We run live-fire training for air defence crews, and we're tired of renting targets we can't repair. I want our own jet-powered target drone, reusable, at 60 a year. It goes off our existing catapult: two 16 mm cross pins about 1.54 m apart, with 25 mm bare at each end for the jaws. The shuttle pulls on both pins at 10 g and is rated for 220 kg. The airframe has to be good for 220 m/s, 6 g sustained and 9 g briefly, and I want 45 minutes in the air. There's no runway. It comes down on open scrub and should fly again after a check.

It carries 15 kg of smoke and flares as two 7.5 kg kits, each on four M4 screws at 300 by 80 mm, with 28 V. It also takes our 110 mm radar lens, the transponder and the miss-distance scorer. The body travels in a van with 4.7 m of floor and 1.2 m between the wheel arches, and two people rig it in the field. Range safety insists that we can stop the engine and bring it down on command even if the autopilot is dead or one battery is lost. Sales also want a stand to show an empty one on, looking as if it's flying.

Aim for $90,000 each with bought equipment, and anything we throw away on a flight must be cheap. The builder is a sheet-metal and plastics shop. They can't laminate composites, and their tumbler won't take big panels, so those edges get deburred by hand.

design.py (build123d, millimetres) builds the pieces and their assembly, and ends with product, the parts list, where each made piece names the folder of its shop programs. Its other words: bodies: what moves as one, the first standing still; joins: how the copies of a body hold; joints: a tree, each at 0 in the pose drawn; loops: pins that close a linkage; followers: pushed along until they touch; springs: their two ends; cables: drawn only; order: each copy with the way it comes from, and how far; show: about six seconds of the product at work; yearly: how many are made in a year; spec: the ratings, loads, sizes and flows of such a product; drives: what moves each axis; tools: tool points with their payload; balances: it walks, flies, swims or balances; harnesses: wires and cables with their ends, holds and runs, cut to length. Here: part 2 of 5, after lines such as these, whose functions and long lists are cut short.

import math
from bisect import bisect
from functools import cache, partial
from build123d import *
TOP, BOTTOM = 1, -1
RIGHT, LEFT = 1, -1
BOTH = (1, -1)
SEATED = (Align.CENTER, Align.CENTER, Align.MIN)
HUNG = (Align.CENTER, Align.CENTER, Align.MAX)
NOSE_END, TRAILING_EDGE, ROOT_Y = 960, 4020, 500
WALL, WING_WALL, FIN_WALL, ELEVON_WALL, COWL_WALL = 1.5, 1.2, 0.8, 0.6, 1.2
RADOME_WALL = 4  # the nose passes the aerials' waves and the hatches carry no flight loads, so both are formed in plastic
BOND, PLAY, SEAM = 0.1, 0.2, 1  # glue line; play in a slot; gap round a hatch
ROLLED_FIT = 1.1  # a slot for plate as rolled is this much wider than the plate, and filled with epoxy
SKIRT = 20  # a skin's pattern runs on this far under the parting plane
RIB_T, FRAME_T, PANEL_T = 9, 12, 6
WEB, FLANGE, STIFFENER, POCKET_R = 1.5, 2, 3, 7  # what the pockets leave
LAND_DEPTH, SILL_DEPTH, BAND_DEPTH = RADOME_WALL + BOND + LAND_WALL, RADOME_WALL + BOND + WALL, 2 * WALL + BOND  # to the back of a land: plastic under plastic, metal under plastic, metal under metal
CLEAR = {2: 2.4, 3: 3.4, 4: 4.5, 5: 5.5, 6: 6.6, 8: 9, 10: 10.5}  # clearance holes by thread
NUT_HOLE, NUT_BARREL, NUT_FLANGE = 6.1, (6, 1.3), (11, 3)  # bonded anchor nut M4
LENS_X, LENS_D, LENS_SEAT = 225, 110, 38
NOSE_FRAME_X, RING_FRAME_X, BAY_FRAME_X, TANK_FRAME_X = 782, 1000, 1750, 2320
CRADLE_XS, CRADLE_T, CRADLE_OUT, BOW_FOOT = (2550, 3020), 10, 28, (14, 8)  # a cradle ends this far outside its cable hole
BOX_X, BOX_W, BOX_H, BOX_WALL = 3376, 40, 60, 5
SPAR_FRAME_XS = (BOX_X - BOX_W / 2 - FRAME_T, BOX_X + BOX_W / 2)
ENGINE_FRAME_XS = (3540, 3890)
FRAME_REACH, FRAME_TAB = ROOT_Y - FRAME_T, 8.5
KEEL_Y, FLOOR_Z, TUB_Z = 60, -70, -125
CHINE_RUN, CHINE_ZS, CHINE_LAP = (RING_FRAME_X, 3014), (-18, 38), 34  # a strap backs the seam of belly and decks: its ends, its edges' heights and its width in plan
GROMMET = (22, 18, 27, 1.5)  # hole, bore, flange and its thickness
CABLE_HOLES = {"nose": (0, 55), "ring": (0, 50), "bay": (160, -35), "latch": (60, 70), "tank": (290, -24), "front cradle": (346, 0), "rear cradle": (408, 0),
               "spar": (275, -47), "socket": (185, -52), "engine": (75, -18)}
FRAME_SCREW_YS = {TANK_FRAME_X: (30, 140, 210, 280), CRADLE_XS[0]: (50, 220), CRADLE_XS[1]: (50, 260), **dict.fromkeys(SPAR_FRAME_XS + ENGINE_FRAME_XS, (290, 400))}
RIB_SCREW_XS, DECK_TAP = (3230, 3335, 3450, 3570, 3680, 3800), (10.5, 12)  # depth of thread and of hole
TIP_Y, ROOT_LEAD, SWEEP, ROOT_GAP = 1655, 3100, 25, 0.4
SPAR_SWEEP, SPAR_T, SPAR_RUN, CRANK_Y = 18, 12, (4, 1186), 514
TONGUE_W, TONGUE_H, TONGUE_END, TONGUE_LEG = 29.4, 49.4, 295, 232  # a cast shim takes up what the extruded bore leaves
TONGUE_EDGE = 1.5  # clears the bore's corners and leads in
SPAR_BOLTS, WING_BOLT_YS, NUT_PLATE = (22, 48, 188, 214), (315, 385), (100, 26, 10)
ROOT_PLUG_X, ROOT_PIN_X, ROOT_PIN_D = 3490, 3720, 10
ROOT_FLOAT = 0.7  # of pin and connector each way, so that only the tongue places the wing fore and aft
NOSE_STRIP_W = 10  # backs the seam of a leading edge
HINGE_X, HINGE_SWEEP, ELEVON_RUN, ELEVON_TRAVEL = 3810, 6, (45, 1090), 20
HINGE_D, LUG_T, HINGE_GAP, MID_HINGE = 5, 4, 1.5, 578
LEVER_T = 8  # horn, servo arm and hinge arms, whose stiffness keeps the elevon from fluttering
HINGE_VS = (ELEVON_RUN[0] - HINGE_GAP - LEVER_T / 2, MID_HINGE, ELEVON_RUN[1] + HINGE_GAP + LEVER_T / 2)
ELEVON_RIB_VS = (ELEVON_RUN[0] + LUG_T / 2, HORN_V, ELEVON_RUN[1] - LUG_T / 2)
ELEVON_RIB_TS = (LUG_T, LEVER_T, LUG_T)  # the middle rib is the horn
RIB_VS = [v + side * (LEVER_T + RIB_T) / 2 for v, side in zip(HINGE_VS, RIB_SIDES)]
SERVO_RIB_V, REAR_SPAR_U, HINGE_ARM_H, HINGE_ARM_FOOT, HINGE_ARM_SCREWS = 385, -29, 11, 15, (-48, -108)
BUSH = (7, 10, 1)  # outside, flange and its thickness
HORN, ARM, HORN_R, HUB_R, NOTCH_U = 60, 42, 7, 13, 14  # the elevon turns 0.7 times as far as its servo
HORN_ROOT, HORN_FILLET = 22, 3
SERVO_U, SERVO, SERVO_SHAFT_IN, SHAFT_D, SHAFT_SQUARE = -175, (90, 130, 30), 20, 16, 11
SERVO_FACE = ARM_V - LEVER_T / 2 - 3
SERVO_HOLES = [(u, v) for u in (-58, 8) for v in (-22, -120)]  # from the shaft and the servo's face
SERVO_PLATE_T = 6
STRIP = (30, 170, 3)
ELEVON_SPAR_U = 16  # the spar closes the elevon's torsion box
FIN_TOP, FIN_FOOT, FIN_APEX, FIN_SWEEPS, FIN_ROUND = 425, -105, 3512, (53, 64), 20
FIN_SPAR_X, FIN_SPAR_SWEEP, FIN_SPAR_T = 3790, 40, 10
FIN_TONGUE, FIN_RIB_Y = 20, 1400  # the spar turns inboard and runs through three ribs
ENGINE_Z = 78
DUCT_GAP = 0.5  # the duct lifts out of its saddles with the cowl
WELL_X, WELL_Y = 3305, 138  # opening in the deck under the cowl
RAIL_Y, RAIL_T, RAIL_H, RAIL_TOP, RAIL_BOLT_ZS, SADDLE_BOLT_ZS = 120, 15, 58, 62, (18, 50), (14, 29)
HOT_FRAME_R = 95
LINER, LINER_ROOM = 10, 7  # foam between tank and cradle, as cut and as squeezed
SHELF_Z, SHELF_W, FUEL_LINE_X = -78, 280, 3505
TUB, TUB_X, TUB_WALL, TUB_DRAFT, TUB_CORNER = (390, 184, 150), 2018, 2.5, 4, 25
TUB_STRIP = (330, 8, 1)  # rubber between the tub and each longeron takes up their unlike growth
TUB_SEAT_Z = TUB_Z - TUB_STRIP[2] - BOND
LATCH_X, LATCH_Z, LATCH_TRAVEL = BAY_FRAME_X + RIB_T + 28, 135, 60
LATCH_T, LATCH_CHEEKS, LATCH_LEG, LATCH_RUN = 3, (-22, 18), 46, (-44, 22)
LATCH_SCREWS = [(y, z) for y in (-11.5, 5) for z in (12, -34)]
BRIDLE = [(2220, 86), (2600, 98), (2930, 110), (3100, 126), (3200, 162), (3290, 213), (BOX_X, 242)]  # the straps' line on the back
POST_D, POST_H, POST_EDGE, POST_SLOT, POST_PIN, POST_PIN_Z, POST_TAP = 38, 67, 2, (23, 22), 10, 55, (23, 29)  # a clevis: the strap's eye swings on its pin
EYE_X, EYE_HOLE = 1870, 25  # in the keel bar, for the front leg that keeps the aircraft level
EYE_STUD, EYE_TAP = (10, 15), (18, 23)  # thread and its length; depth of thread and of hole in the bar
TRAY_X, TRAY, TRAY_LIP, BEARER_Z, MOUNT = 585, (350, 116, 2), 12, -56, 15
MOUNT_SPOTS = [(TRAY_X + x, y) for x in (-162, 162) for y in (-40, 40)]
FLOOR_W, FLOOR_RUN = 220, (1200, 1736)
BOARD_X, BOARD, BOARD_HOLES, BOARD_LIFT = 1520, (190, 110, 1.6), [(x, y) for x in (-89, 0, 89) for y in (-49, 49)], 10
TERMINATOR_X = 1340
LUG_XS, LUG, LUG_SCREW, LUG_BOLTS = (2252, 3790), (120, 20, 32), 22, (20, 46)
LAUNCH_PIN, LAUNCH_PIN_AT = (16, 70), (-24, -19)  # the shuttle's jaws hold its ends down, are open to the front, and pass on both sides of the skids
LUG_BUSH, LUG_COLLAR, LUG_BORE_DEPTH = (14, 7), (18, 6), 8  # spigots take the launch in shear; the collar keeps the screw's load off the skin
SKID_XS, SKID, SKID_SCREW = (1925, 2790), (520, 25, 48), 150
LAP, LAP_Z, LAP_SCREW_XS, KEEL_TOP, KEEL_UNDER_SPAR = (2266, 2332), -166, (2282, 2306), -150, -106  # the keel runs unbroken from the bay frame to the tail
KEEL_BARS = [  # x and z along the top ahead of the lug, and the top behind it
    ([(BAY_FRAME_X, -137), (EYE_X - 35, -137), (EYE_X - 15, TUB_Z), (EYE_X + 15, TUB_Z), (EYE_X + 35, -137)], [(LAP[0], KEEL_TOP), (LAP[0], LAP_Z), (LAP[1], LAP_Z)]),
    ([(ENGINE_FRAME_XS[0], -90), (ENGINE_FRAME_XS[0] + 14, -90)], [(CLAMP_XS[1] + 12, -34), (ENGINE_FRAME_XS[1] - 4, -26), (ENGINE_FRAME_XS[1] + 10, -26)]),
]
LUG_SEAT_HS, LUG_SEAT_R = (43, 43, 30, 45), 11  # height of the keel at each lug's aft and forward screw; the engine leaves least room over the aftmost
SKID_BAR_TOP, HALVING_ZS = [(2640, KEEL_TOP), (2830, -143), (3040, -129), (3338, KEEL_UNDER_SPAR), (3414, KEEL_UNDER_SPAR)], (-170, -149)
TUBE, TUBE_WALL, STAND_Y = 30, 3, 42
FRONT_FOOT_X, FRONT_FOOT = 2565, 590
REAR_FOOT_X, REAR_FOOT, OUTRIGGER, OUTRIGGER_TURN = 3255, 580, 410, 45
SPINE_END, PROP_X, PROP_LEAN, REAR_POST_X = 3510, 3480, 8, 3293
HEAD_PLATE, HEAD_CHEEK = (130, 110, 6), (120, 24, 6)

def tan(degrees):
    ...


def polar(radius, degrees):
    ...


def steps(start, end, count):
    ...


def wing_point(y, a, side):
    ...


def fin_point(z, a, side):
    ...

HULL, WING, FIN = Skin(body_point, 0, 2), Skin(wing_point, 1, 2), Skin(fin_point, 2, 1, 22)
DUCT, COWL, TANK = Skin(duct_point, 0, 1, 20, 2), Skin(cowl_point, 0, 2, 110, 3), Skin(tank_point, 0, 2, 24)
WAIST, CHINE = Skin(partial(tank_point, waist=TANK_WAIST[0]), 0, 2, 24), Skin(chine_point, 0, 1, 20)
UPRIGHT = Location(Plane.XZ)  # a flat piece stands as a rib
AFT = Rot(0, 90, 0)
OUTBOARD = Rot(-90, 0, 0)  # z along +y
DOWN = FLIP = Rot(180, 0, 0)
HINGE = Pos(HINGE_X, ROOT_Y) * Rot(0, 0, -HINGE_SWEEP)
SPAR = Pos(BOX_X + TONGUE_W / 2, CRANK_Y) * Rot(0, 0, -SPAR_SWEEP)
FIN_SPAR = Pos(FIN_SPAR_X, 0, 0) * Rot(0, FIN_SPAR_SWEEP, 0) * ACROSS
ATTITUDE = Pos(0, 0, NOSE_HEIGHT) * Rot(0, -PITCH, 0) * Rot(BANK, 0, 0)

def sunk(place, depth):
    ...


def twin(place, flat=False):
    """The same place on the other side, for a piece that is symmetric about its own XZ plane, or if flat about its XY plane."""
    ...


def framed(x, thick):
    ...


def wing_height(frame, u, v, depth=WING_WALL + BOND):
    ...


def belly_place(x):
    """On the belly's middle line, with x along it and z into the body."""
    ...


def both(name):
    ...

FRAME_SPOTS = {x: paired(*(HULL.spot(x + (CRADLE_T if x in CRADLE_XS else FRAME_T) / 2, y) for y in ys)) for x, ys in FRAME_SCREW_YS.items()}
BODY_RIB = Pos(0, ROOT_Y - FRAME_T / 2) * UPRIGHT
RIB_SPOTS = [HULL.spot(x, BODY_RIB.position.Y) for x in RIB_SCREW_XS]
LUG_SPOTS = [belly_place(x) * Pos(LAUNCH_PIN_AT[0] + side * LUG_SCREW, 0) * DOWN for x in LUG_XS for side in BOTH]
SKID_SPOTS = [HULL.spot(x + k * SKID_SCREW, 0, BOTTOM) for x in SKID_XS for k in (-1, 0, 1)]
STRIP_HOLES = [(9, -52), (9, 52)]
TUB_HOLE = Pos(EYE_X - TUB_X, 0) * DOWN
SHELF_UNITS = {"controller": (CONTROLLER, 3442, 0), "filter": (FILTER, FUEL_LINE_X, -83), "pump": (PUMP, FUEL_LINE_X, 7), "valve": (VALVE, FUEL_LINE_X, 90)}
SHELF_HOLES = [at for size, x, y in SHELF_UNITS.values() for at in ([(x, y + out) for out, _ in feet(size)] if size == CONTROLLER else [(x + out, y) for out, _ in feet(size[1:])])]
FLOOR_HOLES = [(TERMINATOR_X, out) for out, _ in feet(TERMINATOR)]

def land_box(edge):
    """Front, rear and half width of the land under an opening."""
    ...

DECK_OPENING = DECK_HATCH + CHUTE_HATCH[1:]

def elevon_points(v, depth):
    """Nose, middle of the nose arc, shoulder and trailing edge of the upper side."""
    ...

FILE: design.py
def tub_body(depth, height):
    with BuildPart() as body:
        with BuildSketch(Plane.XY.offset(depth)):
            RectangleRounded(TUB[0] - 2 * depth, TUB[1] - 2 * depth, TUB_CORNER + 10 - depth)
        extrude(amount=height - depth, taper=-TUB_DRAFT)
        fillet(body.edges().group_by(Axis.Z)[0], TUB_CORNER - depth)
    return body.part


def make_parachute_tub():
    with BuildPart() as tub:
        add(tub_body(0, TUB[2]))
        add(tub_body(TUB_WALL, TUB[2] + SKIRT), mode=Mode.SUBTRACT)
        with Locations(TUB_HOLE):
            Hole(EYE_HOLE / 2, 8)
    return tub.part


def make_tub_strip():
    with BuildPart() as strip:
        Box(*TUB_STRIP)
    return strip.part


# ---------------------------------------------------------------- frames and longerons

def frame_edge(x, thick, side, reach, depth):
    """Points from left to right along the edge of a square-cut frame that just clears the skin."""
    middle = x + thick / 2
    last = HULL.find(middle, reach, side, depth) if reach else 1
    points = []
    for a in steps(-last, last, 24):
        slope = math.hypot(HULL.normal(middle, a, side)[0], 0.01)
        points.append(HULL.under(middle, a, side, depth + BOND + slope * thick / 2)[1:])
    for end, way in ((points[0], LEFT), (points[-1], RIGHT)):
        end[:] = (way * reach, end[1]) if reach else (way * round(abs(end[0]), 1), 0)
    return [tuple(p) for p in points]


def frame_outline(x, thick, reach=None, depth=WALL):
    upper, lower = (frame_edge(x, thick, side, reach, depth) for side in BOTH)
    with BuildSketch() as outline:
        with BuildLine():
            Spline(*upper)
            if reach:
                Spline(*lower)
                Line(upper[0], lower[0])
                Line(upper[-1], lower[-1])
            else:
                Spline(upper[0], *lower[1:-1], upper[-1])
        make_face()
    return outline.sketch


def plate(outline, thick, holes=(), windows=(), notches=()):
    """A flat piece about z = 0. holes: (diameter, places); windows and notches: (width, height, places)."""
    with BuildPart() as piece:
        with BuildSketch():
            add(outline)
            for d, places in holes:
                with Locations(*places):
                    Circle(d / 2, mode=Mode.SUBTRACT)
            for width, height, places in windows:
                with Locations(*places):
                    RectangleRounded(width, height, min(width, height) / 4, mode=Mode.SUBTRACT)
            for width, height, places in notches:
                with Locations(*places):
                    Rectangle(width, height, mode=Mode.SUBTRACT)
        extrude(amount=thick / 2, both=True)
    return piece.part


def arcs(edge, first=0, last=1):
    """Lines and arcs that follow an edge within two tenths."""
    points = [edge @ share for share in steps(first, last, 6)]
    straight = Edge.make_line(points[0], points[-1])
    arc = straight if straight.distance_to(points[3]) < 0.2 else Edge.make_three_point_arc(*points[::3])
    if max(map(arc.distance_to, points)) < 0.2:
        return [arc]
    return arcs(edge, first, (first + last) / 2) + arcs(edge, (first + last) / 2, last)


def parallel(chain, distance):
    """The closed line that runs so far to the right of a chain of lines and arcs, and rolls round its corners."""
    def right(edge, share):
        return (edge % share).cross(Vector(0, 0, distance))

    runs = [[edge @ share + right(edge, share) for share in (0, 0.5, 1)] for edge in chain]
    edges = []
    for n, (edge, (start, middle, end)) in enumerate(zip(chain, runs)):
        arrival = runs[n - 1][2]
        if (start - arrival).length > 0.05:
            edges.append(Edge.make_tangent_arc(arrival, chain[n - 1] % 1, start))
            arrival = start
        edges.append(Edge.make_line(arrival, end) if edge.geom_type == GeomType.LINE else Edge.make_three_point_arc(arrival, middle, end))
    return Wire(edges)


def anticlockwise(wire):
    chain = wire.order_edges()
    points = [edge @ share for edge in chain for share in (0, 0.3, 0.7)]
    return chain if sum(a.cross(b).Z for a, b in zip(points, [*points[1:], points[0]])) > 0 else [edge.reversed() for edge in chain[::-1]]


def pocket_plan(rim, holes, windows, notches, lands):
    """All that a cutter clears inside the rim, leaving a flange along each edge, a boss round each hole, and the lands."""
    reach = FLANGE + POCKET_R
    margins = [Face(parallel([arc, arc.reversed()], reach)) for edge in rim.face().outer_wire().edges() for arc in arcs(edge)]
    with BuildSketch() as centres:
        add(rim)
        for margin in margins:
            add(margin, mode=Mode.SUBTRACT)
        for d, places in holes:
            with Locations(*places):
                Circle(d / 2 + POCKET_R + (3 if d > 12 else 6), mode=Mode.SUBTRACT)
        for boxes, grow, corner in ((windows, reach, 0.25), (notches, reach, 0), (lands, POCKET_R, 0)):
            for width, height, places in boxes:
                with Locations(*places):
                    RectangleRounded(width + 2 * grow, height + 2 * grow, grow + max(corner * min(width, height), 1), mode=Mode.SUBTRACT)
    return [Face(parallel(anticlockwise(face.outer_wire()), POCKET_R), [parallel(anticlockwise(island), -POCKET_R) for island in face.inner_wires()])
            for face in centres.faces() if face.area > 4 * POCKET_R]


def pocketed(outline, thick, holes=(), windows=(), notches=(), lands=(), side=TOP, rim=None, taps=()):
    """A plate that is milled from one side down to a web. lands: (width, height, places) that keep its thickness; taps: places of the deck's screws in its edge."""
    blank = plate(outline, thick, holes, windows, notches)
    bosses = [(12, DECK_TAP[1] + 6, [tuple(sunk(tap, DECK_TAP[1] / 2).position)[:2]]) for tap in taps]
    pockets = pocket_plan(rim or outline, holes, windows, notches, [*lands, *bosses])
    with BuildPart() as piece:
        add(blank)
        with BuildSketch(Plane.XY.offset(side * (WEB - thick / 2))):
            add(pockets)
        extrude(amount=thick, dir=(0, 0, side), mode=Mode.SUBTRACT)
        if taps:
            with Locations(*taps):
                CounterBoreHole(TAP_DRILL[4] / 2, 2, *DECK_TAP)
    return piece.part


def stiffeners(*stations, width=STIFFENER):
    return width, 1000, [(station, 0) for station in stations]


def each_way(*ys):
    return [side * y for y in ys for side in BOTH]


def frame_taps(x, thick=FRAME_T):
    """Where the aft deck's screws enter a frame, in its own axes."""
    return [framed(x, thick).inverse() * sunk(spot, WALL) for spot in FRAME_SPOTS[x]]


LENS_REACH = math.sqrt((LENS_D / 2) ** 2 - LENS_SEAT ** 2)
LENS_RING_XS = (LENS_X - LENS_REACH - RIB_T, LENS_X + LENS_REACH)


def make_lens_ring():
    return plate(frame_outline(LENS_RING_XS[0], RIB_T, depth=RADOME_WALL), RIB_T, [(2 * LENS_SEAT, [(0, 0)])])


def make_lens_frame():
    return plate(frame_outline(LENS_RING_XS[1], RIB_T, depth=RADOME_WALL), RIB_T, [(2 * LENS_SEAT, [(0, 0)])])


def make_nose_frame():
    return plate(frame_outline(NOSE_FRAME_X, RIB_T, depth=RADOME_WALL), RIB_T, [(GROMMET[0], [CABLE_HOLES["nose"]])], [(60, 70, [(-85, 20), (85, 20)]), (70, 70, [(0, -25)])])


def strapped_outline(x, thick, top=CHINE_ZS[1]):
    """A frame's outline that steps in for the chine straps, up to that height."""
    outer, inner = (frame_outline(x, thick, depth=depth) for depth in (WALL, BAND_DEPTH))
    with BuildSketch() as outline:
        add(outer)
        with Locations((0, (CHINE_ZS[0] + top) / 2)):
            Rectangle(2 * ROOT_Y, top - CHINE_ZS[0] + 2 * SEAM, mode=Mode.SUBTRACT)
        add(inner)
    return outline.sketch


def keel_notch(top):
    return LUG[1] * ROLLED_FIT, 100, [(0, top + BOND - 50)]


def half_of(outline, side):
    with BuildSketch() as half:
        add(outline)
        with Locations((0, side * 200)):
            Rectangle(1000, 400, mode=Mode.INTERSECT)
    return half.sketch


def make_ring_frame():
    return pocketed(strapped_outline(RING_FRAME_X, RIB_T), RIB_T, [(GROMMET[0], [CABLE_HOLES["ring"]])], [(80, 130, [(-72, 25), (72, 25)])],
                    lands=[stiffeners(0, *each_way(72))], side=BOTTOM, rim=frame_outline(RING_FRAME_X, RIB_T, depth=BAND_DEPTH))


def deck_line(x, thick, reach, depth=RADOME_WALL):
    return [(y, min(HULL.height(at, y, TOP, depth + BOND) for at in (x, x + thick))) for y in steps(-reach, reach, 10)]


def make_bay_frame():
    keels = (RIB_T + PLAY, 100, [(side * KEEL_Y, TUB_SEAT_Z - 50) for side in BOTH])
    line = deck_line(BAY_FRAME_X, RIB_T, land_box(DECK_OPENING)[2] + 1, SILL_DEPTH)
    whole, latch_seat = strapped_outline(BAY_FRAME_X, RIB_T), (50, 70, [(-2, LATCH_Z + sum(LATCH_RUN) / 2)])
    with BuildSketch() as outline:
        add(whole)
        with BuildLine():
            Spline(*line)
            Polyline(line[-1], (line[-1][0], 300), (line[0][0], 300), line[0])
        make_face(mode=Mode.SUBTRACT)  # step for the hatch land
    return pocketed(outline.sketch, RIB_T, [(GROMMET[0], [*both("bay"), CABLE_HOLES["latch"]]), (NUT_HOLE, [(y, LATCH_Z + z) for y, z in LATCH_SCREWS])],
                    [(200, 80, [(0, -10)])], [keels, keel_notch(KEEL_BARS[0][0][0][1])], [stiffeners(0, *each_way(KEEL_Y, CABLE_HOLES["bay"][0])), latch_seat],
                    rim=frame_outline(BAY_FRAME_X, RIB_T, depth=SILL_DEPTH))


def make_tank_frame():
    keel_seats = (RIB_T, 100, [(y, TUB_SEAT_Z - 50) for y in each_way(KEEL_Y)])
    return pocketed(strapped_outline(TANK_FRAME_X, FRAME_T, 300), FRAME_T, [(GROMMET[0], both("tank")), (120, [(-160, 0), (0, 0), (160, 0)])], notches=[keel_notch(KEEL_TOP)],
                    lands=[stiffeners(0, *each_way(160, CABLE_HOLES["tank"][0])), keel_seats], side=BOTTOM, rim=frame_outline(TANK_FRAME_X, FRAME_T, depth=BAND_DEPTH), taps=frame_taps(TANK_FRAME_X))


def waist_section(n, grow):
    """The tank's section at a cradle, grown all round."""
    points = [Vector(WAIST.under(CRADLE_XS[n] + CRADLE_T / 2, a, side, -grow)[1:]) for side in BOTH for a in steps(-side, side, 24)[:-1]]
    with BuildSketch() as section:
        with BuildLine():
            add(Edge.make_spline(points, periodic=True, parameters=list(range(len(points) + 1))))
        make_face()
    return section.sketch


CRADLE_CABLES = [both("front cradle"), both("rear cradle")]
CRADLE_ENDS = [holes[0][0] + CRADLE_OUT for holes in CRADLE_CABLES]


def cradle_taps(n):
    return edge_places([side * (CRADLE_ENDS[n] - BOW_FOOT[0] / 2) for side in BOTH], 0, 1)


def half_ring(n, side, notch):
    """Cradle and bow are screwed together to a ring between the tank and the skin."""
    outside, inside = half_of(frame_outline(CRADLE_XS[n], CRADLE_T, CRADLE_ENDS[n]), side), waist_section(n, LINER_ROOM)
    with BuildSketch() as outline:
        add(outside)
        add(inside, mode=Mode.SUBTRACT)
    blank = plate(outline.sketch, CRADLE_T, [(GROMMET[0], CRADLE_CABLES[n])], notches=[notch])
    with BuildPart() as half:
        add(blank)
        with Locations(*cradle_taps(n)):
            if side == TOP:
                Hole(CLEAR[5] / 2)
            else:
                CounterBoreHole(TAP_DRILL[5] / 2, 2.5, TAP_DEPTH, DRILL_DEPTH)
        if side == TOP:
            with Locations(*frame_taps(CRADLE_XS[n], CRADLE_T)):
                CounterBoreHole(TAP_DRILL[4] / 2, 2, *DECK_TAP)
    return half.part


def cradle(n):
    return half_ring(n, BOTTOM, keel_notch(HALVING_ZS[n]))


def tank_bow(n):
    width, height = BOW_FOOT
    return half_ring(n, TOP, (2 * width, 100, [(side * CRADLE_ENDS[n], height + 50) for side in BOTH]))


def liner(n, side):
    outside, inside = half_of(waist_section(n, LINER_ROOM), side), waist_section(n, LINER_ROOM - LINER)
    with BuildSketch() as outline:
        add(outside)
        add(inside, mode=Mode.SUBTRACT)
    return plate(outline.sketch, CRADLE_T)


def make_front_cradle():
    return cradle(0)


def make_front_tank_bow():
    return tank_bow(0)


def make_rear_cradle():
    return cradle(1)


def make_rear_tank_bow():
    return tank_bow(1)


def make_front_cradle_liner():
    return liner(0, BOTTOM)


def make_front_bow_liner():
    return liner(0, TOP)


def make_rear_cradle_liner():
    return liner(1, BOTTOM)


def make_rear_bow_liner():
    return liner(1, TOP)


def centre_outline(x):
    """The engine frames end in tabs that place the body's ribs."""
    with BuildSketch() as outline:
        add(frame_outline(x, FRAME_T, FRAME_REACH))
        if x in ENGINE_FRAME_XS:
            Rectangle(2 * ROOT_Y, FRAME_TAB)
    return outline.sketch


def saddle_frame(x, holes, notches, lands, side=TOP):
    """A frame of the centre section, with a saddle for the inlet duct."""
    middle = x + FRAME_T / 2
    right = [DUCT.under(middle, a, RIGHT, -DUCT_GAP - math.hypot(DUCT.normal(middle, a, RIGHT)[0], 0.002) * (FRAME_T / 2 + 0.5))[1:] for a in steps(-1, 0, 8)]
    with BuildSketch() as outline:
        add(centre_outline(x))
        with BuildLine():
            saddle = Spline(*((-y, z) for y, z in right[:0:-1]), (0, right[0][1]), *map(tuple, right[1:]))
            Polyline(saddle @ 1, (right[-1][0] + 30, 300), (-right[-1][0] - 30, 300), saddle @ 0)
        make_face(mode=Mode.SUBTRACT)
    return pocketed(outline.sketch, FRAME_T, holes, (), notches, lands, side, taps=frame_taps(x))


ENGINE_FRAME_HOLES = [*both("socket"), both("engine")[1]]
SPAR_TIE = (130, -54)
SPAR_STIFFENERS = stiffeners(0, *each_way(SPAR_TIE[0], CABLE_HOLES["spar"][0], 400))


def make_front_spar_frame():
    return saddle_frame(SPAR_FRAME_XS[0], [(GROMMET[0], both("spar"))], [keel_notch(KEEL_UNDER_SPAR)], [SPAR_STIFFENERS], BOTTOM)


def make_rear_spar_frame():
    tie_seats = (20, 20, [(y, SPAR_TIE[1]) for y in each_way(SPAR_TIE[0])])
    return saddle_frame(SPAR_FRAME_XS[1], [(GROMMET[0], both("spar"))], [keel_notch(KEEL_UNDER_SPAR), SHELF_MORTISES], [SPAR_STIFFENERS, tie_seats, (SHELF_W, PANEL_T, [(0, SHELF_Z + PANEL_T / 2)])])


RAIL_BOLTS = [(side * RAIL_Y, z) for z in RAIL_BOLT_ZS for side in BOTH]


def make_front_engine_frame():
    lands = [stiffeners(0, *each_way(CABLE_HOLES["engine"][0], CABLE_HOLES["socket"][0], *FRAME_SCREW_YS[ENGINE_FRAME_XS[0]])), (RAIL_T + 4, RAIL_H, [(y, RAIL_TOP - RAIL_H / 2) for y in each_way(RAIL_Y)])]
    return saddle_frame(ENGINE_FRAME_XS[0], [(GROMMET[0], ENGINE_FRAME_HOLES), (CLEAR[6], RAIL_BOLTS)], [keel_notch(KEEL_BARS[1][0][0][1]), SHELF_MORTISES], lands)


def make_rear_engine_frame():
    """Left solid, as it stands in the plane of the turbine and carries the keel's end."""
    with BuildSketch() as outline:
        add(centre_outline(ENGINE_FRAME_XS[1]))
        RectangleRounded(2 * WELL_Y - 8, RAIL_TOP, 6, align=(Align.CENTER, Align.MIN))
        with Locations((0, ENGINE_Z)):
            Circle(HOT_FRAME_R, mode=Mode.SUBTRACT)
    lightening = (20, [(side * y, 0) for side in BOTH for y in (155, 187)])
    blank = plate(outline.sketch, FRAME_T, [(CLEAR[6], RAIL_BOLTS), lightening], notches=[keel_notch(KEEL_BARS[1][1][-1][1])])
    with BuildPart() as frame:
        add(blank)
        with Locations(*frame_taps(ENGINE_FRAME_XS[1])):
            CounterBoreHole(TAP_DRILL[4] / 2, 2, *DECK_TAP)
    return frame.part


def make_keel_longeron():
    start, end = RING_FRAME_X + RIB_T, TANK_FRAME_X
    belly = [(x, HULL.height(x, KEEL_Y + RIB_T / 2, BOTTOM, WALL + BOND)) for x in steps(start, end, 10)]
    top = [(end, TUB_SEAT_Z), (BAY_FRAME_X, TUB_SEAT_Z), (BAY_FRAME_X, FLOOR_Z), (start, FLOOR_Z)]
    with BuildSketch() as outline:
        with BuildLine():
            Spline(*belly)
            Polyline(belly[-1], *top, belly[0])
        make_face()
    with BuildSketch() as rim:
        Polygon(*belly[::5], *top, align=None)
    return pocketed(outline.sketch, RIB_T, lands=[stiffeners(1200, 1380, 1560, 1940, 2130), stiffeners(BAY_FRAME_X, width=2 * FRAME_T)], rim=rim.sketch)


def rib_outline(heights):
    """The outline of a symmetric rib from (x, half height) along its upper edge."""
    with BuildSketch() as outline:
        with BuildLine():
            upper, lower = Spline(*heights), Spline(*((x, -z) for x, z in heights))
            Line(upper @ 0, lower @ 0)
            Line(upper @ 1, lower @ 1)
        make_face()
    return outline.sketch


ROOT_PLUG_D, ROOT_PLUG_FLAT = 20, 9
ROOT_HOLES, ROOT_LAND = (30, [(3300, 0), (3620, 0)]), 28


def plug_section(play=0):
    """The flat clocks each half of the connector in its rib."""
    with BuildSketch() as section:
        Circle(ROOT_PLUG_D / 2 + play)
        with Locations((ROOT_PLUG_FLAT + play, 0)):
            Rectangle(ROOT_PLUG_D, ROOT_PLUG_D, align=(Align.MIN, Align.CENTER), mode=Mode.SUBTRACT)
    return section.sketch


def rib_taps(side):
    """Where the aft deck's screws enter a body rib, in its own axes."""
    taps = [sunk(spot, WALL) for spot in RIB_SPOTS]
    return [BODY_RIB.inverse() * tap if side == RIGHT else twin(BODY_RIB, flat=True).inverse() * twin(tap) for tap in taps]


@cache
def make_right_body_rib():
    heights = [(x, min(abs(HULL.height(x, ROOT_Y, side, WALL + BOND)) for side in BOTH)) for x in steps(ROOT_LEAD + 20, 3940, 20)]
    with BuildSketch() as outline:
        add(rib_outline(heights))
        with Locations((ROOT_PIN_X, 0)):
            SlotCenterToCenter(2 * ROOT_FLOAT, ROOT_PIN_D + PLAY, mode=Mode.SUBTRACT)
        add(Pos(ROOT_PLUG_X, 0) * plug_section(BOND), mode=Mode.SUBTRACT)
    mouth = (BOX_W - 2 * BOX_WALL + 1, BOX_H - 2 * BOX_WALL + 1, [(BOX_X, 0)])
    mortises = (FRAME_T + PLAY, FRAME_TAB + PLAY, [(x + FRAME_T / 2, 0) for x in ENGINE_FRAME_XS])
    lands = [stiffeners(BOX_X, width=BOX_W + 2 * FRAME_T), stiffeners(ROOT_PLUG_X, ROOT_PIN_X, width=ROOT_LAND), stiffeners(*(x + FRAME_T / 2 for x in ENGINE_FRAME_XS), width=FRAME_T + 6)]
    return pocketed(outline.sketch, FRAME_T, [ROOT_HOLES], notches=[mouth, mortises], lands=lands, taps=rib_taps(RIGHT))


def make_left_body_rib():
    return mirror(make_right_body_rib(), Plane.XY)


BOX_HOLE_YS = [side * y for side in BOTH for y in (BRIDLE[-1][1], *WING_BOLT_YS)]


def make_spar_box():
    with BuildPart() as box:
        with BuildSketch(Plane.XZ):
            Rectangle(BOX_W, BOX_H)
            Rectangle(BOX_W - 2 * BOX_WALL, BOX_H - 2 * BOX_WALL, mode=Mode.SUBTRACT)
        extrude(amount=FRAME_REACH, both=True)
        with Locations(*((0, y) for y in BOX_HOLE_YS)):
            Hole(CLEAR[10] / 2)
    return box.part


def make_nut_plate():
    with BuildPart() as nut:
        with BuildSketch():
            RectangleRounded(*NUT_PLATE[:2], 4)
        extrude(amount=NUT_PLATE[2] / 2, both=True)
        with GridLocations(WING_BOLT_YS[1] - WING_BOLT_YS[0], 0, 2, 1):
            Hole(5)
    return nut.part


POST_PIN_PLACE = Pos(0, POST_D / 2, POST_PIN_Z) * OUTBOARD


def make_bridle_post():
    with BuildPart() as post:
        Cylinder(POST_D / 2, POST_H, align=SEATED)
        chamfer(post.edges().group_by(Axis.Z)[-1], POST_EDGE)
        with Locations((0, 0, POST_H)):
            Box(POST_D, *POST_SLOT, align=HUNG, mode=Mode.SUBTRACT)
        with Locations(POST_PIN_PLACE):
            Hole(POST_PIN / 2)
        with Locations(DOWN):
            CounterBoreHole(TAP_DRILL[10] / 2, 5, *POST_TAP)
    return post.part


def make_equipment_floor():
    with BuildSketch() as outline:
        with Locations((FLOOR_RUN[0], 0)):
            RectangleRounded(FLOOR_RUN[1] - FLOOR_RUN[0], FLOOR_W, 12, align=(Align.MIN, Align.CENTER))
    lands = [stiffeners(TERMINATOR_X, BOARD_X), (1000, RIB_T, [(BOARD_X, y) for y in each_way(KEEL_Y)])]
    return pocketed(outline.sketch, PANEL_T, [(NUT_HOLE, FLOOR_HOLES), (CLEAR[3], [(BOARD_X + x, y) for x, y in BOARD_HOLES])], lands=lands, side=BOTTOM)


def make_pump_shelf():
    front = SPAR_FRAME_XS[1] + FRAME_T
    with BuildSketch() as outline:
        with Locations((front + 0.1, 0)):
            Rectangle(ENGINE_FRAME_XS[0] - front - 0.2, SHELF_W, align=(Align.MIN, Align.CENTER))
    return pocketed(outline.sketch, PANEL_T, [(NUT_HOLE, SHELF_HOLES)], lands=[stiffeners(SHELF_UNITS["controller"][1]), (1000, STIFFENER, [(x, y) for _, x, y in list(SHELF_UNITS.values())[1:]])], side=BOTTOM)


BEARER_W = 30
BEARER_XS = (MOUNT_SPOTS[0][0], MOUNT_SPOTS[-1][0])


def tray_bearer(x):
    """A cross board that lies in the bottom of the nose."""
    def reach(at):
        low, high = 0, 1
        for _ in range(18):
            a = (low + high) / 2
            low, high = (a, high) if HULL.under(at, a, BOTTOM, RADOME_WALL + BOND)[2] < BEARER_Z else (low, a)
        return HULL.under(at, a, BOTTOM, RADOME_WALL + BOND)[1]

    front, rear = x - BEARER_W / 2, x + BEARER_W / 2
    with BuildSketch() as outline:
        Polygon((front, -reach(front)), (rear, -reach(rear)), (rear, reach(rear)), (front, reach(front)), align=None)
    return plate(outline.sketch, PANEL_T, [(NUT_HOLE, [spot for spot in MOUNT_SPOTS if spot[0] == x])])


BEARER_WEB_XS = [x + BEARER_W / 2 - RIB_T for x in BEARER_XS]


def bearer_web(x):
    with BuildSketch() as outline:
        add(frame_outline(x, RIB_T, depth=RADOME_WALL))
        with Locations((0, BEARER_Z)):
            Rectangle(400, 100, align=(Align.CENTER, Align.MAX), mode=Mode.INTERSECT)
    return plate(outline.sketch, RIB_T)


def make_front_bearer_web():
    return bearer_web(BEARER_WEB_XS[0])


def make_rear_bearer_web():
    return bearer_web(BEARER_WEB_XS[1])


def make_front_bearer():
    return tray_bearer(BEARER_XS[0])


def make_rear_bearer():
    return tray_bearer(BEARER_XS[1])


# ---------------------------------------------------------------- lugs, skids and stand

def belly_line(x, length, half_width, depth):
    """The belly's line about x, at half_width from the middle, in the axes of its place there."""
    back = belly_place(x).inverse()
    points = [(back * Pos(at, 0, HULL.height(at, half_width, BOTTOM, depth))).position for at in steps(x - length / 2 - 5, x + length / 2 + 5, 6)]
    return [(p.X, p.Z) for p in points]


def belly_block(x, length, half_width, depth, level):
    """The outline between the belly and a straight edge at that level."""
    line = belly_line(x, length, half_width, depth)
    with BuildSketch() as outline:
        with BuildLine():
            Spline(*line)
            Polyline(line[-1], (line[-1][0], level), (line[0][0], level), line[0])
        make_face()
        Rectangle(length, 300, mode=Mode.INTERSECT)
    return outline.sketch


TAP_DEPTH, DRILL_DEPTH = 16, 21  # blind M5, M6 and M8 threads
TAP_DRILL = {2: 1.6, 3: 2.5, 4: 3.3, 5: 4.2, 6: 5, 8: 6.8, 10: 8.5}


def edge_places(xs, level, way):
    """Places on the edge of a flat piece, with z along way * y."""
    return [Pos(x, level) * Rot(-90 * way, 0, 0) for x in xs]


LUG_TAPS, LUG_BOLT_Z = edge_places([LAUNCH_PIN_AT[0] + side * LUG_SCREW for side in BOTH], -BOND, 1), HEAD_CHEEK[1] / 2 - LUG[2]
LAUNCH_PIN_SEAT = LAUNCH_PIN[0] - 0.03

def launch_lug():
    length, width, height = LUG
    with BuildPart() as lug:
        with BuildSketch() as outline:
            with Locations((0, -BOND)):
                Rectangle(length, height - BOND, align=(Align.CENTER, Align.MAX))
            fillet(outline.vertices().group_by(Axis.Y)[0], 6)
            with Locations(LAUNCH_PIN_AT):
                Circle(LAUNCH_PIN_SEAT / 2, mode=Mode.SUBTRACT)
            with Locations(*((x, LUG_BOLT_Z) for x in LUG_BOLTS)):
                Circle(4, mode=Mode.SUBTRACT)  # M8 for ground handling
        extrude(amount=width / 2, both=True)
        with Locations(*(sunk(tap, LUG_BORE_DEPTH) for tap in LUG_TAPS)):
            CounterSinkHole(4, LUG_BUSH[0] / 2, height, 118)
    return lug.part


def make_front_lug():
    return launch_lug()


def make_rear_lug():
    return launch_lug()


LUG_SPIGOT, LUG_BUSH_BORE = LUG_BUSH[0] - 0.04, 8.5


def make_lug_bush():
    with BuildPart() as bush:
        Cylinder(LUG_SPIGOT / 2, LUG_COLLAR[1] + 2 * LUG_BUSH[1])
        chamfer(bush.edges().filter_by(GeomType.CIRCLE), 0.5)
        Cylinder(LUG_COLLAR[0] / 2, LUG_COLLAR[1])
        Hole(LUG_BUSH_BORE / 2)
    return bush.part


def bilge(start, end):
    """Points in x and z along a bar that lies on the belly's middle line."""
    return [(x, HULL.height(x, LUG[1] / 2, BOTTOM, WALL + BOND)) for x in steps(start, end, 16)]


LUG_SEATS = [UPRIGHT.inverse() * sunk(spot, height) * DOWN for spot, height in zip(LUG_SPOTS, LUG_SEAT_HS)]
COLLAR_SEATS = [UPRIGHT.inverse() * sunk(spot, LUG_COLLAR[1] - BOND) for spot in LUG_SPOTS]
SKID_TAPS = [UPRIGHT.inverse() * sunk(spot, WALL) for spot in SKID_SPOTS]
LAP_TAPS, EYE_TAPS = edge_places(LAP_SCREW_XS, LAP_Z, 1), edge_places([EYE_X], TUB_Z, 1)


def keel_bar(n):
    """Carries a lug's load to the frames before and behind it."""
    (ahead, astern), (aft, forward) = KEEL_BARS[n], LUG_SEAT_HS[2 * n:2 * n + 2]

    def flat(height, first=-LUG_SCREW, last=LUG_SCREW):
        return [tuple((belly_place(LUG_XS[n]) * Pos(LAUNCH_PIN_AT[0] + x, 0, height)).position)[::2] for x in (first - LUG_SEAT_R, last + LUG_SEAT_R)]

    seats = flat(aft) if aft == forward else flat(forward, last=-LUG_SCREW) + flat(aft, first=LUG_SCREW)
    with BuildPart() as bar:
        with BuildSketch():
            with BuildLine():
                belly = Spline(*bilge(ahead[0][0], astern[-1][0]))
                Polyline(belly @ 0, *ahead, *seats, *astern, belly @ 1)
            make_face()
            Polygon(*flat(0), *flat(LUG_COLLAR[1] - BOND)[::-1], align=None, mode=Mode.SUBTRACT)  # seat of the collars
        extrude(amount=LUG[1] / 2, both=True)
        with Locations(*(sunk(place, LUG_BORE_DEPTH) for place in COLLAR_SEATS[2 * n:2 * n + 2])):
            CounterSinkHole(CLEAR[8] / 2, LUG_BUSH[0] / 2, forward, 118)
    return bar.part


def make_front_keel_bar():
    with BuildPart() as bar:
        add(keel_bar(0))
        with Locations(*LAP_TAPS):
            Hole(4)
        with Locations(*EYE_TAPS):
            CounterBoreHole(TAP_DRILL[EYE_STUD[0]] / 2, EYE_STUD[0] / 2, *EYE_TAP)
        with Locations(*SKID_TAPS[:3]):
            CounterBoreHole(TAP_DRILL[6] / 2, 3, TAP_DEPTH, DRILL_DEPTH)
    return bar.part


def make_rear_keel_bar():
    return keel_bar(1)


def make_skid_bar():
    """The keel under the tank: it takes the body's bending, and hands the landing to both cradles, which are halved into it."""
    start, step, end = LAP[0] + BOND, LAP[1] + BOND, ENGINE_FRAME_XS[0] - BOND
    with BuildPart() as bar:
        with BuildSketch():
            with BuildLine():
                belly = Spline(*bilge(step, end))
                Polyline(belly @ 0, (step, LAP_Z), (start, LAP_Z), (start, KEEL_TOP), *SKID_BAR_TOP, (end, KEEL_BARS[1][0][0][1]), belly @ 1)
            make_face()
            with Locations(*((x + CRADLE_T / 2, z) for x, z in zip(CRADLE_XS, HALVING_ZS))):
                Rectangle(CRADLE_T * ROLLED_FIT, 100, align=(Align.CENTER, Align.MIN), mode=Mode.SUBTRACT)
        extrude(amount=LUG[1] / 2, both=True)
        with Locations(*LAP_TAPS):
            Hole(CLEAR[8] / 2)
        with Locations(*SKID_TAPS[3:]):
            CounterBoreHole(TAP_DRILL[6] / 2, 3, TAP_DEPTH, DRILL_DEPTH)
    return bar.part


SKID_SEAT, SKID_BORE, SKID_SINK = 16, 16, 14
SKID_STEP = (SKID_BORE - SKID_SINK) / 2 / tan(59)


def skid_holes(x):
    return [(belly_place(x) * UPRIGHT).inverse() * sunk(spot, -SKID_SEAT) for spot in SKID_SPOTS if abs(spot.position.X - x) < SKID[0]]


def skid(x):
    length, width, height = SKID
    with BuildPart() as runner:
        with BuildSketch() as outline:
            add(belly_block(x, length, 0, -0.1, -height))
            Polygon((45 - length / 2, -height), (length / 2 - 45, -height), (length / 2, 10), (-length / 2, 10), align=None, mode=Mode.INTERSECT)
            fillet(outline.vertices().group_by(Axis.Y)[0], 30)
        extrude(amount=width / 2, both=True)
        with Locations(*(sunk(seat, -SKID_STEP) for seat in skid_holes(x))):
            CounterSinkHole(CLEAR[6] / 2, SKID_BORE / 2, height, 118)
        with Locations(*skid_holes(x)):
            CounterSinkHole(CLEAR[6] / 2, SKID_SINK / 2, height, 90)
    return runner.part


def make_front_skid():
    return skid(SKID_XS[0])


def make_rear_skid():
    return skid(SKID_XS[1])


HEAD_PLACES = [belly_place(x) * Pos(0, 0, -LUG[2] - HEAD_PLATE[2] / 2) for x in LUG_XS]


def post_head(place):
    """Where a post in the stand's plane meets the underside of a head plate, and that face's normal."""
    under = Plane(ATTITUDE * sunk(place, HEAD_PLATE[2] / 2))
    return under.origin + under.y_dir * ((STAND_Y - under.origin.Y) / under.y_dir.Y), under.z_dir


class Member:
    """A square tube of the stand from a to b, its ends cut square to the two normals; its own z runs along it."""

    def __init__(self, a, b, start=None, end=None):
        a, b = Vector(a), Vector(b)
        along = (b - a).normalized()
        plane = Plane(a, x_dir=(0, 1, 0) if abs(along.Z) > 0.1 else (0, 0, 1), z_dir=along)
        self.place, self.length, self.along = Location(plane), (b - a).length, along
        self.cuts = [plane.to_local_coords(a + Vector(normal or along)).normalized() for normal in (start, end)]


def on_floor(x, y=0, z=TUBE / 2):
    return Vector(x, STAND_Y + y, z)


def outrigger(side):
    knee = on_floor(REAR_FOOT_X, side * REAR_FOOT / 2)
    out, aft = polar(OUTRIGGER, OUTRIGGER_TURN)
    return Member(knee, knee + (aft, side * out, 0), start=(tan(OUTRIGGER_TURN / 2), side, 0))


def post(x, head):
    top, normal = post_head(head)
    return Member(on_floor(x, 0, TUBE), top, (0, 0, 1), tuple(normal))


FRONT_POST, REAR_POST = post(FRONT_FOOT_X + 3, HEAD_PLACES[0]), post(REAR_POST_X, HEAD_PLACES[1])
PROP_RISE = ((PROP_X - REAR_POST_X) * REAR_POST.along.Z - TUBE / 2) / (REAR_POST.along.X + REAR_POST.along.Z * tan(PROP_LEAN))
STAND = {
    "front_foot": Member(on_floor(FRONT_FOOT_X, -FRONT_FOOT / 2), on_floor(FRONT_FOOT_X, FRONT_FOOT / 2)),
    "spine": Member(on_floor(FRONT_FOOT_X + TUBE / 2), on_floor(REAR_FOOT_X - TUBE / 2)),
    "rear_foot": Member(on_floor(REAR_FOOT_X, -REAR_FOOT / 2), on_floor(REAR_FOOT_X, REAR_FOOT / 2), (-tan(OUTRIGGER_TURN / 2), 1, 0), (tan(OUTRIGGER_TURN / 2), 1, 0)),
    "outrigger": outrigger(RIGHT),
    "heel": Member(on_floor(REAR_FOOT_X + TUBE / 2), on_floor(SPINE_END)),
    "front_post": FRONT_POST,
    "rear_post": REAR_POST,
    "prop": Member(on_floor(PROP_X, 0, TUBE), on_floor(PROP_X - PROP_RISE * tan(PROP_LEAN), 0, TUBE + PROP_RISE), (0, 0, 1), (-REAR_POST.along.Z, 0, REAR_POST.along.X)),
}
OUTRIGGER_PLACES = [outrigger(RIGHT).place, outrigger(LEFT).place * Rot(0, 0, 180)]
TUBE_ENDS = [STAND["front_foot"].place * DOWN, *(STAND[name].place * Pos(0, 0, STAND[name].length) for name in ("front_foot", "heel")),
             *(place * Pos(0, 0, OUTRIGGER) for place in OUTRIGGER_PLACES)]


def stand_tube(member):
    with BuildPart() as tube:
        with BuildSketch(Plane.XY.offset(-2 * TUBE)):
            RectangleRounded(TUBE, TUBE, TUBE_WALL)
            Rectangle(TUBE - 2 * TUBE_WALL, TUBE - 2 * TUBE_WALL, mode=Mode.SUBTRACT)
        extrude(amount=member.length + 4 * TUBE)
        split(bisect_by=Plane((0, 0, 0), z_dir=member.cuts[0]), keep=Keep.TOP)
        split(bisect_by=Plane((0, 0, member.length), z_dir=member.cuts[1]), keep=Keep.BOTTOM)
    return tube.part


def make_front_foot():
    return stand_tube(STAND["front_foot"])


def make_spine():
    return stand_tube(STAND["spine"])


def make_rear_foot():
    return stand_tube(STAND["rear_foot"])


def make_outrigger():
    return stand_tube(STAND["outrigger"])


def make_heel():
    return stand_tube(STAND["heel"])


def make_front_post():
    return stand_tube(STAND["front_post"])


def make_rear_post():
    return stand_tube(STAND["rear_post"])


def make_post_brace():
    return stand_tube(STAND["prop"])


def make_head_plate():
    with BuildSketch() as outline:
        RectangleRounded(*HEAD_PLATE[:2], 20)
    return plate(outline.sketch, HEAD_PLATE[2])


def make_head_cheek():
    with BuildSketch() as outline:
        Rectangle(*HEAD_CHEEK[:2])
        fillet(outline.vertices().group_by(Axis.Y)[-1], 6)
    pin_way = (LAUNCH_PIN[0] + 8, HEAD_CHEEK[1], [(LAUNCH_PIN_AT[0], 4)])
    return plate(outline.sketch, HEAD_CHEEK[2], [(CLEAR[8], [(x, 0) for x in LUG_BOLTS])], [pin_way])


def make_tube_plug():
    with BuildPart() as plug:
        with BuildSketch():
            RectangleRounded(TUBE, TUBE, TUBE_WALL)
        extrude(amount=4)
        chamfer(plug.edges().group_by(Axis.Z)[-1], 1)
        Box(TUBE - 2 * TUBE_WALL, TUBE - 2 * TUBE_WALL, 12, align=HUNG)
        Box(TUBE - 4 * TUBE_WALL, TUBE - 4 * TUBE_WALL, 12, align=HUNG, mode=Mode.SUBTRACT)
    return plug.part


# ---------------------------------------------------------------- wing structure

def make_main_spar():
    heights = [(s, min(wing_height(SPAR, u, s) for u in (0, SPAR_T))) for s in steps(*SPAR_RUN, 4)]
    holes = [(CLEAR[10], [(s, 0) for s in SPAR_BOLTS]), (26, [(s, 0) for s in range(340, 780, 40)]), (16, [(s, 0) for s in range(780, 1100, 30)])]
    return plate(rib_outline(heights), SPAR_T, holes)


TONGUE_TAPS = [SPAR * Pos(0, s) * AFT for s in SPAR_BOLTS]


def make_spar_tongue():
    front, rear = BOX_X - TONGUE_W / 2, BOX_X + TONGUE_W / 2
    outer = [tuple((SPAR * Pos(u, TONGUE_LEG)).position)[:2] for u in (0, -TONGUE_W)]
    with BuildPart() as tongue:
        with BuildSketch() as plan:
            Polygon((front, TONGUE_END), (rear, TONGUE_END), (rear, CRANK_Y), *outer, (front, CRANK_Y + TONGUE_W * tan(SPAR_SWEEP / 2)), align=None)
            fillet(plan.vertices().filter_by_position(Axis.Y, CRANK_Y - 1, CRANK_Y + 9), 12)
            chamfer(plan.vertices().group_by(Axis.Y)[0], 3)  # lead-in
        extrude(amount=TONGUE_H / 2, both=True)
        chamfer(tongue.faces().filter_by(Plane.XY).edges(), TONGUE_EDGE)
        with Locations(*((BOX_X, y) for y in WING_BOLT_YS)):
            Hole(CLEAR[10] / 2)
        with Locations(*TONGUE_TAPS):
            Hole(5, TONGUE_W + 1)
    return tongue.part


def chord_heights(ys, least=3):
    """Half heights along a streamwise rib between two stations, as far as it is high enough to cut."""
    lead = wing_point(ys[1], -1, TOP)[0]
    xs = [lead + (TRAILING_EDGE - lead) * root ** 2 for root in steps(0.14, 0.98, 21)]
    heights = [(x, min(WING.height(y, x, TOP, WING_WALL + BOND) for y in ys)) for x in xs]
    return [(x, z) for x, z in heights if z > least]


def make_root_rib():
    with BuildSketch() as outline:
        add(rib_outline(chord_heights((ROOT_Y + ROOT_GAP, ROOT_Y + ROOT_GAP + FRAME_T))))
        add(Pos(ROOT_PLUG_X, 0) * plug_section(BOND), mode=Mode.SUBTRACT)
    holes = [ROOT_HOLES, (ROOT_PIN_D + BOND, [(ROOT_PIN_X, 0)]), (FRAME_T, [(HINGE_X, 0)])]
    return pocketed(outline.sketch, FRAME_T, holes, notches=[(TONGUE_W + 2 * PLAY, TONGUE_H + 2 * PLAY, [(BOX_X, 0)])],
                    lands=[stiffeners(BOX_X, width=BOX_W), stiffeners(ROOT_PLUG_X, ROOT_PIN_X, width=ROOT_LAND)])


def slotted(outline, x=FIN_SPAR_X, play=PLAY):
    """A rib's outline with the slot for the fin spar's tongue."""
    with BuildSketch() as rib:
        add(outline)
        with Locations((x, 0)):
            Rectangle(FIN_SPAR_T + play, FIN_TONGUE + play, rotation=-FIN_SPAR_SWEEP, mode=Mode.SUBTRACT)
    return rib.sketch


FIN_SEAT = stiffeners(FIN_SPAR_X, width=36)


def make_tip_rib():
    rod_stop = stiffeners((HINGE * Pos(0, HINGE_ROD[1])).position.X, width=FRAME_T)
    return pocketed(slotted(rib_outline(chord_heights((TIP_Y - FRAME_T, TIP_Y)))), FRAME_T, lands=[FIN_SEAT, rod_stop])


def make_fin_rib():
    """Streamwise between the two spars; with the tip rib it takes the fin's root moment."""
    ys, u = (FIN_RIB_Y - FRAME_T / 2, FIN_RIB_Y + FRAME_T / 2), REAR_SPAR_U - PANEL_T / 2
    spar = (SPAR * Pos(SPAR_T + BOND, 0)).position
    front, rear = spar.X + (ys[1] - spar.Y) * tan(SPAR_SWEEP), (HINGE * Pos(u, hinge_station(ys[0], u))).position.X
    return pocketed(slotted(rib_outline([(x, min(WING.height(y, x, TOP, WING_WALL + BOND) for y in ys)) for x in steps(front, rear, 8)])), FRAME_T, lands=[FIN_SEAT])


def make_nose_strip():
    def front(y):
        low, high = -0.95, 0
        for _ in range(18):
            a = (low + high) / 2
            low, high = (a, high) if WING.under(y, a, TOP, WING_WALL + BOND)[2] < PANEL_T / 2 else (low, a)
        return WING.under(y, a, TOP, WING_WALL + BOND)[0]

    with BuildSketch() as outline:
        with BuildLine():
            edge = Spline(*((front(y), y) for y in steps(ROOT_Y + ROOT_GAP + FRAME_T + BOND, TIP_Y - FRAME_T - BOND, 8)))
            Polyline(edge @ 0, edge @ 0 + (NOSE_STRIP_W, 0), edge @ 1 + (NOSE_STRIP_W, 0), edge @ 1)
        make_face()
    return plate(outline.sketch, PANEL_T)


def box_outline(v):
    """A rib between the two spars, square to the hinge line."""
    spar = Plane(HINGE.inverse() * SPAR * Pos(SPAR_T + BOND, 0))
    front = spar.origin.X + (v + RIB_T / 2 - spar.origin.Y) * spar.y_dir.X / spar.y_dir.Y
    heights = [(u, min(wing_height(HINGE, u, v + side * RIB_T / 2) for side in BOTH)) for u in steps(front, REAR_SPAR_U - PANEL_T / 2, 8)]
    return rib_outline(heights)


ARM_SEAT = stiffeners(0, width=2 * (HINGE_ARM_FOOT - HINGE_ARM_SCREWS[1]))


def box_rib(v, holes=(), notches=(), lands=()):
    return pocketed(box_outline(v), RIB_T, holes, (), notches, lands)


ARM_HOLES = (CLEAR[4], [(u, 0) for u in HINGE_ARM_SCREWS])
SERVO_MIDDLE = SERVO_U + SERVO_SHAFT_IN - SERVO[0] / 2
SERVO_PLATE_Z = (SERVO[2] + SERVO_PLATE_T) / 2
PLATE_NOTCH = (SERVO[0] + PLAY, 30, [(SERVO_MIDDLE, SERVO[2] / 2 + 15)])
WING_CABLE_US = (-315, -225)


def make_inner_rib():
    return box_rib(RIB_VS[0], [ARM_HOLES, (GROMMET[0], [(WING_CABLE_US[0], 0)])], lands=[ARM_SEAT, stiffeners(WING_CABLE_US[0], -210)])


def make_servo_rib():
    return box_rib(SERVO_RIB_V, [(GROMMET[0], [(WING_CABLE_US[1], 0)])], [PLATE_NOTCH])


def make_middle_rib():
    return box_rib(RIB_VS[1], [ARM_HOLES], [PLATE_NOTCH], [ARM_SEAT])


def make_outer_rib():
    cos, sin = polar(1, HINGE_SWEEP)
    return plate(slotted(box_outline(RIB_VS[2]), (FIN_SPAR_X - HINGE_X - RIB_VS[2] * sin) / cos, PLAY + RIB_T * sin), RIB_T, [ARM_HOLES])


def hinge_station(y, u):
    """v at which the line u meets the station y."""
    cos, sin = polar(1, HINGE_SWEEP)
    return (y - ROOT_Y + u * sin) / cos


def make_rear_spar():
    start = hinge_station(ROOT_Y + ROOT_GAP + FRAME_T, REAR_SPAR_U + PANEL_T / 2)
    end = hinge_station(TIP_Y - FRAME_T, REAR_SPAR_U - PANEL_T / 2)
    heights = [(v, wing_height(HINGE, REAR_SPAR_U + PANEL_T / 2, v)) for v in steps(start, end, 4)]
    lands = [stiffeners(*HINGE_VS, width=LEVER_T + 2 * RIB_T), stiffeners(SERVO_RIB_V, hinge_station(FIN_RIB_Y, REAR_SPAR_U), width=FRAME_T)]
    return pocketed(rib_outline(heights), PANEL_T, notches=[(LEVER_T * ROLLED_FIT, HINGE_ARM_H + PLAY, [(v, 0) for v in HINGE_VS])], lands=lands)


HINGE_BORE = 5.03


def make_hinge_arm():
    neck, foot, spar, end = HINGE_ARM_H / 2, HINGE_ARM_FOOT / 2, REAR_SPAR_U - PANEL_T / 2, HINGE_ARM_SCREWS[1] - 2
    with BuildSketch() as outline:
        with BuildLine():
            Polyline((0, neck), (spar, neck), (spar - 8, foot), (end, foot))
            mirror(about=Plane.XZ)
            CenterArc((0, 0), neck, -90, 180)
            CenterArc((end, 0), foot, 90, 180)
        make_face()
    return plate(outline.sketch, LEVER_T, [(HINGE_BORE, [(0, 0)]), ARM_HOLES])


HINGE_ROD = (0.6, 1148)  # shut in between the body's rib and the tip rib


def make_hinge_rod():
    with BuildPart() as rod:
        Cylinder(HINGE_D / 2, HINGE_ROD[1], align=SEATED)
        chamfer(rod.edges().filter_by(GeomType.CIRCLE), 0.5)
    return rod.part


def elevon_rib(n, horn=False):
    nose, middle, shoulder, trail = elevon_points(ELEVON_RIB_VS[n] + ELEVON_RIB_TS[n] / 2, ELEVON_WALL + 0.1)
    tail = (shoulder[0] + (trail[0] - shoulder[0]) * (shoulder[1] - 1.5) / (shoulder[1] - trail[1]), 1.5)
    with BuildSketch() as outline:
        with BuildLine():
            ThreePointArc(shoulder, nose, (shoulder[0], -shoulder[1]))
            Polyline(shoulder, tail, (tail[0], -tail[1]), (shoulder[0], -shoulder[1]))
        make_face()
        if horn:
            Polygon((-HORN_R, -HORN), (HORN_R, -HORN), (HORN_ROOT / 2, 0), (-HORN_ROOT / 2, 0), align=None)
            fillet([corner for corner in outline.vertices() if -HORN / 2 < corner.Y < 0 and corner.X < HORN_ROOT], HORN_FILLET)
            with Locations((0, -HORN)):
                Circle(HORN_R)
    return plate(outline.sketch, ELEVON_RIB_TS[n], [(BUSH[0], [(0, 0)])] + [(HINGE_BORE, [(0, -HORN)])] * horn)


def make_elevon_inner_rib():
    return elevon_rib(0)


def make_elevon_horn():
    return elevon_rib(1, horn=True)


def make_elevon_outer_rib():
    return elevon_rib(2)


def elevon_spar(n):
    """Between two ribs, bonded to both skins."""
    def half_height(v):
        _, _, shoulder, trail = elevon_points(v, ELEVON_WALL + BOND)
        return shoulder[1] + (trail[1] - shoulder[1]) * (ELEVON_SPAR_U + LUG_T / 2 - shoulder[0]) / (trail[0] - shoulder[0])

    start, end = ELEVON_RIB_VS[n] + ELEVON_RIB_TS[n] / 2 + BOND, ELEVON_RIB_VS[n + 1] - ELEVON_RIB_TS[n + 1] / 2 - BOND
    lightening = (2 * round(half_height(end) - LUG_T), [(v, 0) for v in steps(start + 20, end - 20, 19)])
    return plate(rib_outline([(v, half_height(v)) for v in steps(start, end, 2)]), LUG_T, [lightening])


def make_elevon_inner_spar():
    return elevon_spar(0)


def make_elevon_outer_spar():
    return elevon_spar(1)


BUSH_PRESS = 0.05


def make_hinge_bush():
    with BuildPart() as bush:
        Cylinder((BUSH[0] + BUSH_PRESS) / 2, LUG_T, align=HUNG)
        Cylinder(BUSH[1] / 2, BUSH[2], align=SEATED)
        Hole(HINGE_D / 2 + 0.025)
    return bush.part


SERVO_PLATE_HOLES = [(SERVO_U + u, SERVO_FACE + v) for u, v in SERVO_HOLES]


def make_servo_plate():
    middle, length = (SERVO_RIB_V + RIB_VS[1]) / 2, RIB_VS[1] - SERVO_RIB_V
    with BuildSketch() as outline:
        with Locations((SERVO_MIDDLE, middle)):
            Rectangle(SERVO[0], length + RIB_T)
    return plate(outline.sketch, SERVO_PLATE_T, [(4, SERVO_PLATE_HOLES)])


ARM_SQUARE = SHAFT_SQUARE + 0.16  # bedded in retaining compound, so that the elevon has no free play


def make_servo_arm():
    with BuildSketch() as outline:
        Circle(HUB_R)
        Polygon((-HORN_R, -ARM), (HORN_R, -ARM), (HUB_R - 2, 0), (2 - HUB_R, 0), align=None)
        with Locations((0, -ARM)):
            Circle(HORN_R)
    return plate(outline.sketch, LEVER_T, [(HINGE_BORE, [(0, -ARM)])], notches=[(ARM_SQUARE, ARM_SQUARE, [(0, 0)])])


def make_cover_strip():
    with BuildSketch() as outline:
        RectangleRounded(*STRIP[:2], 4)
    return plate(outline.sketch, STRIP[2], [(NUT_HOLE, STRIP_HOLES)])


def make_fin_spar():
    """Across the fin, along its thickest line, in one piece with its tongue; notched for the wing's skins."""
    def half_width(s):
        points = [(FIN_SPAR * Pos(0, s, side * FIN_SPAR_T / 2)).position for side in BOTH]
        return min(FIN.height(p.Z, p.X, RIGHT, FIN_WALL + BOND) for p in points)

    cos, sin = polar(1, FIN_SPAR_SWEEP)
    start, end = FIN_FOOT / 2 / cos, (FIN_TOP - PANEL_T - sin * FIN_SPAR_T / 2) / cos
    notch = 2 * (WING.height(TIP_Y - 25, FIN_SPAR_X - 20) + sin * FIN_SPAR_T / 2 + 0.5) / cos
    with BuildSketch() as outline:
        add(rib_outline([(s, half_width(s)) for s in steps(start, end, 30)]), rotation=90)
        with GridLocations(0, (notch + FIN_TONGUE) / 2, 1, 2), Locations((BOND, 0)):
            Rectangle(60, (notch - FIN_TONGUE) / 2, align=(Align.MAX, Align.CENTER), mode=Mode.SUBTRACT)
        Rectangle(TIP_Y - FIN_RIB_Y + FRAME_T, FIN_TONGUE, align=(Align.MAX, Align.CENTER))
        chamfer(outline.vertices().group_by(Axis.X)[0], 3)  # lead-in
    return plate(outline.sketch, FIN_SPAR_T, [(18, [(0, s) for s in range(70, 250, 26)]), (12, [(0, s) for s in range(250, 340, 20)])])


def make_fin_nose_strip():
    def front(z):
        low, high = -0.98, 0
        for _ in range(18):
            a = (low + high) / 2
            low, high = (a, high) if FIN.under(z, a, RIGHT, FIN_WALL + BOND)[1] < LUG_T / 2 else (low, a)
        return FIN.under(z, a, RIGHT, FIN_WALL + BOND)[0]

    edge = [(front(z), z) for z in steps(FIN_FOOT + PANEL_T + SEAM, FIN_TOP - PANEL_T - SEAM, 52)]
    with BuildSketch() as outline:
        with BuildLine():
            lead, back = Spline(*edge), Spline(*((x + 2 * NOSE_STRIP_W, z) for x, z in edge))
            Line(lead @ 0, back @ 0)
            Line(lead @ 1, back @ 1)
        make_face()
    return plate(outline.sketch, LUG_T)


def fin_cap(zs):
    lead, trail = max(fin_point(z, -1, RIGHT)[0] for z in zs), min(fin_point(z, 1, RIGHT)[0] for z in zs)
    heights = [(x, min(FIN.height(z, x, RIGHT, FIN_WALL + BOND) for z in zs)) for x in (lead + (trail - lead) * root ** 2 for root in steps(0.18, 0.98, 24))]
    return plate(rib_outline([(x, y) for x, y in heights if y > 1.2]), PANEL_T)


FIN_CAP_ZS = ((FIN_TOP - PANEL_T, FIN_TOP), (FIN_FOOT, FIN_FOOT + PANEL_T))


def make_fin_top_cap():
    return fin_cap(FIN_CAP_ZS[0])


def make_fin_foot_cap():
    return fin_cap(FIN_CAP_ZS[1])


# ---------------------------------------------------------------- engine mount and tailpipe

RAIL_LENGTH = ENGINE_FRAME_XS[1] - ENGINE_FRAME_XS[0] - FRAME_T
RAIL_X = ENGINE_FRAME_XS[1] - RAIL_LENGTH / 2
RAIL_TAPS = [Pos(end * RAIL_LENGTH / 2, z) * Rot(0, 90 * end, 0) for end in BOTH for z in RAIL_BOLT_ZS]
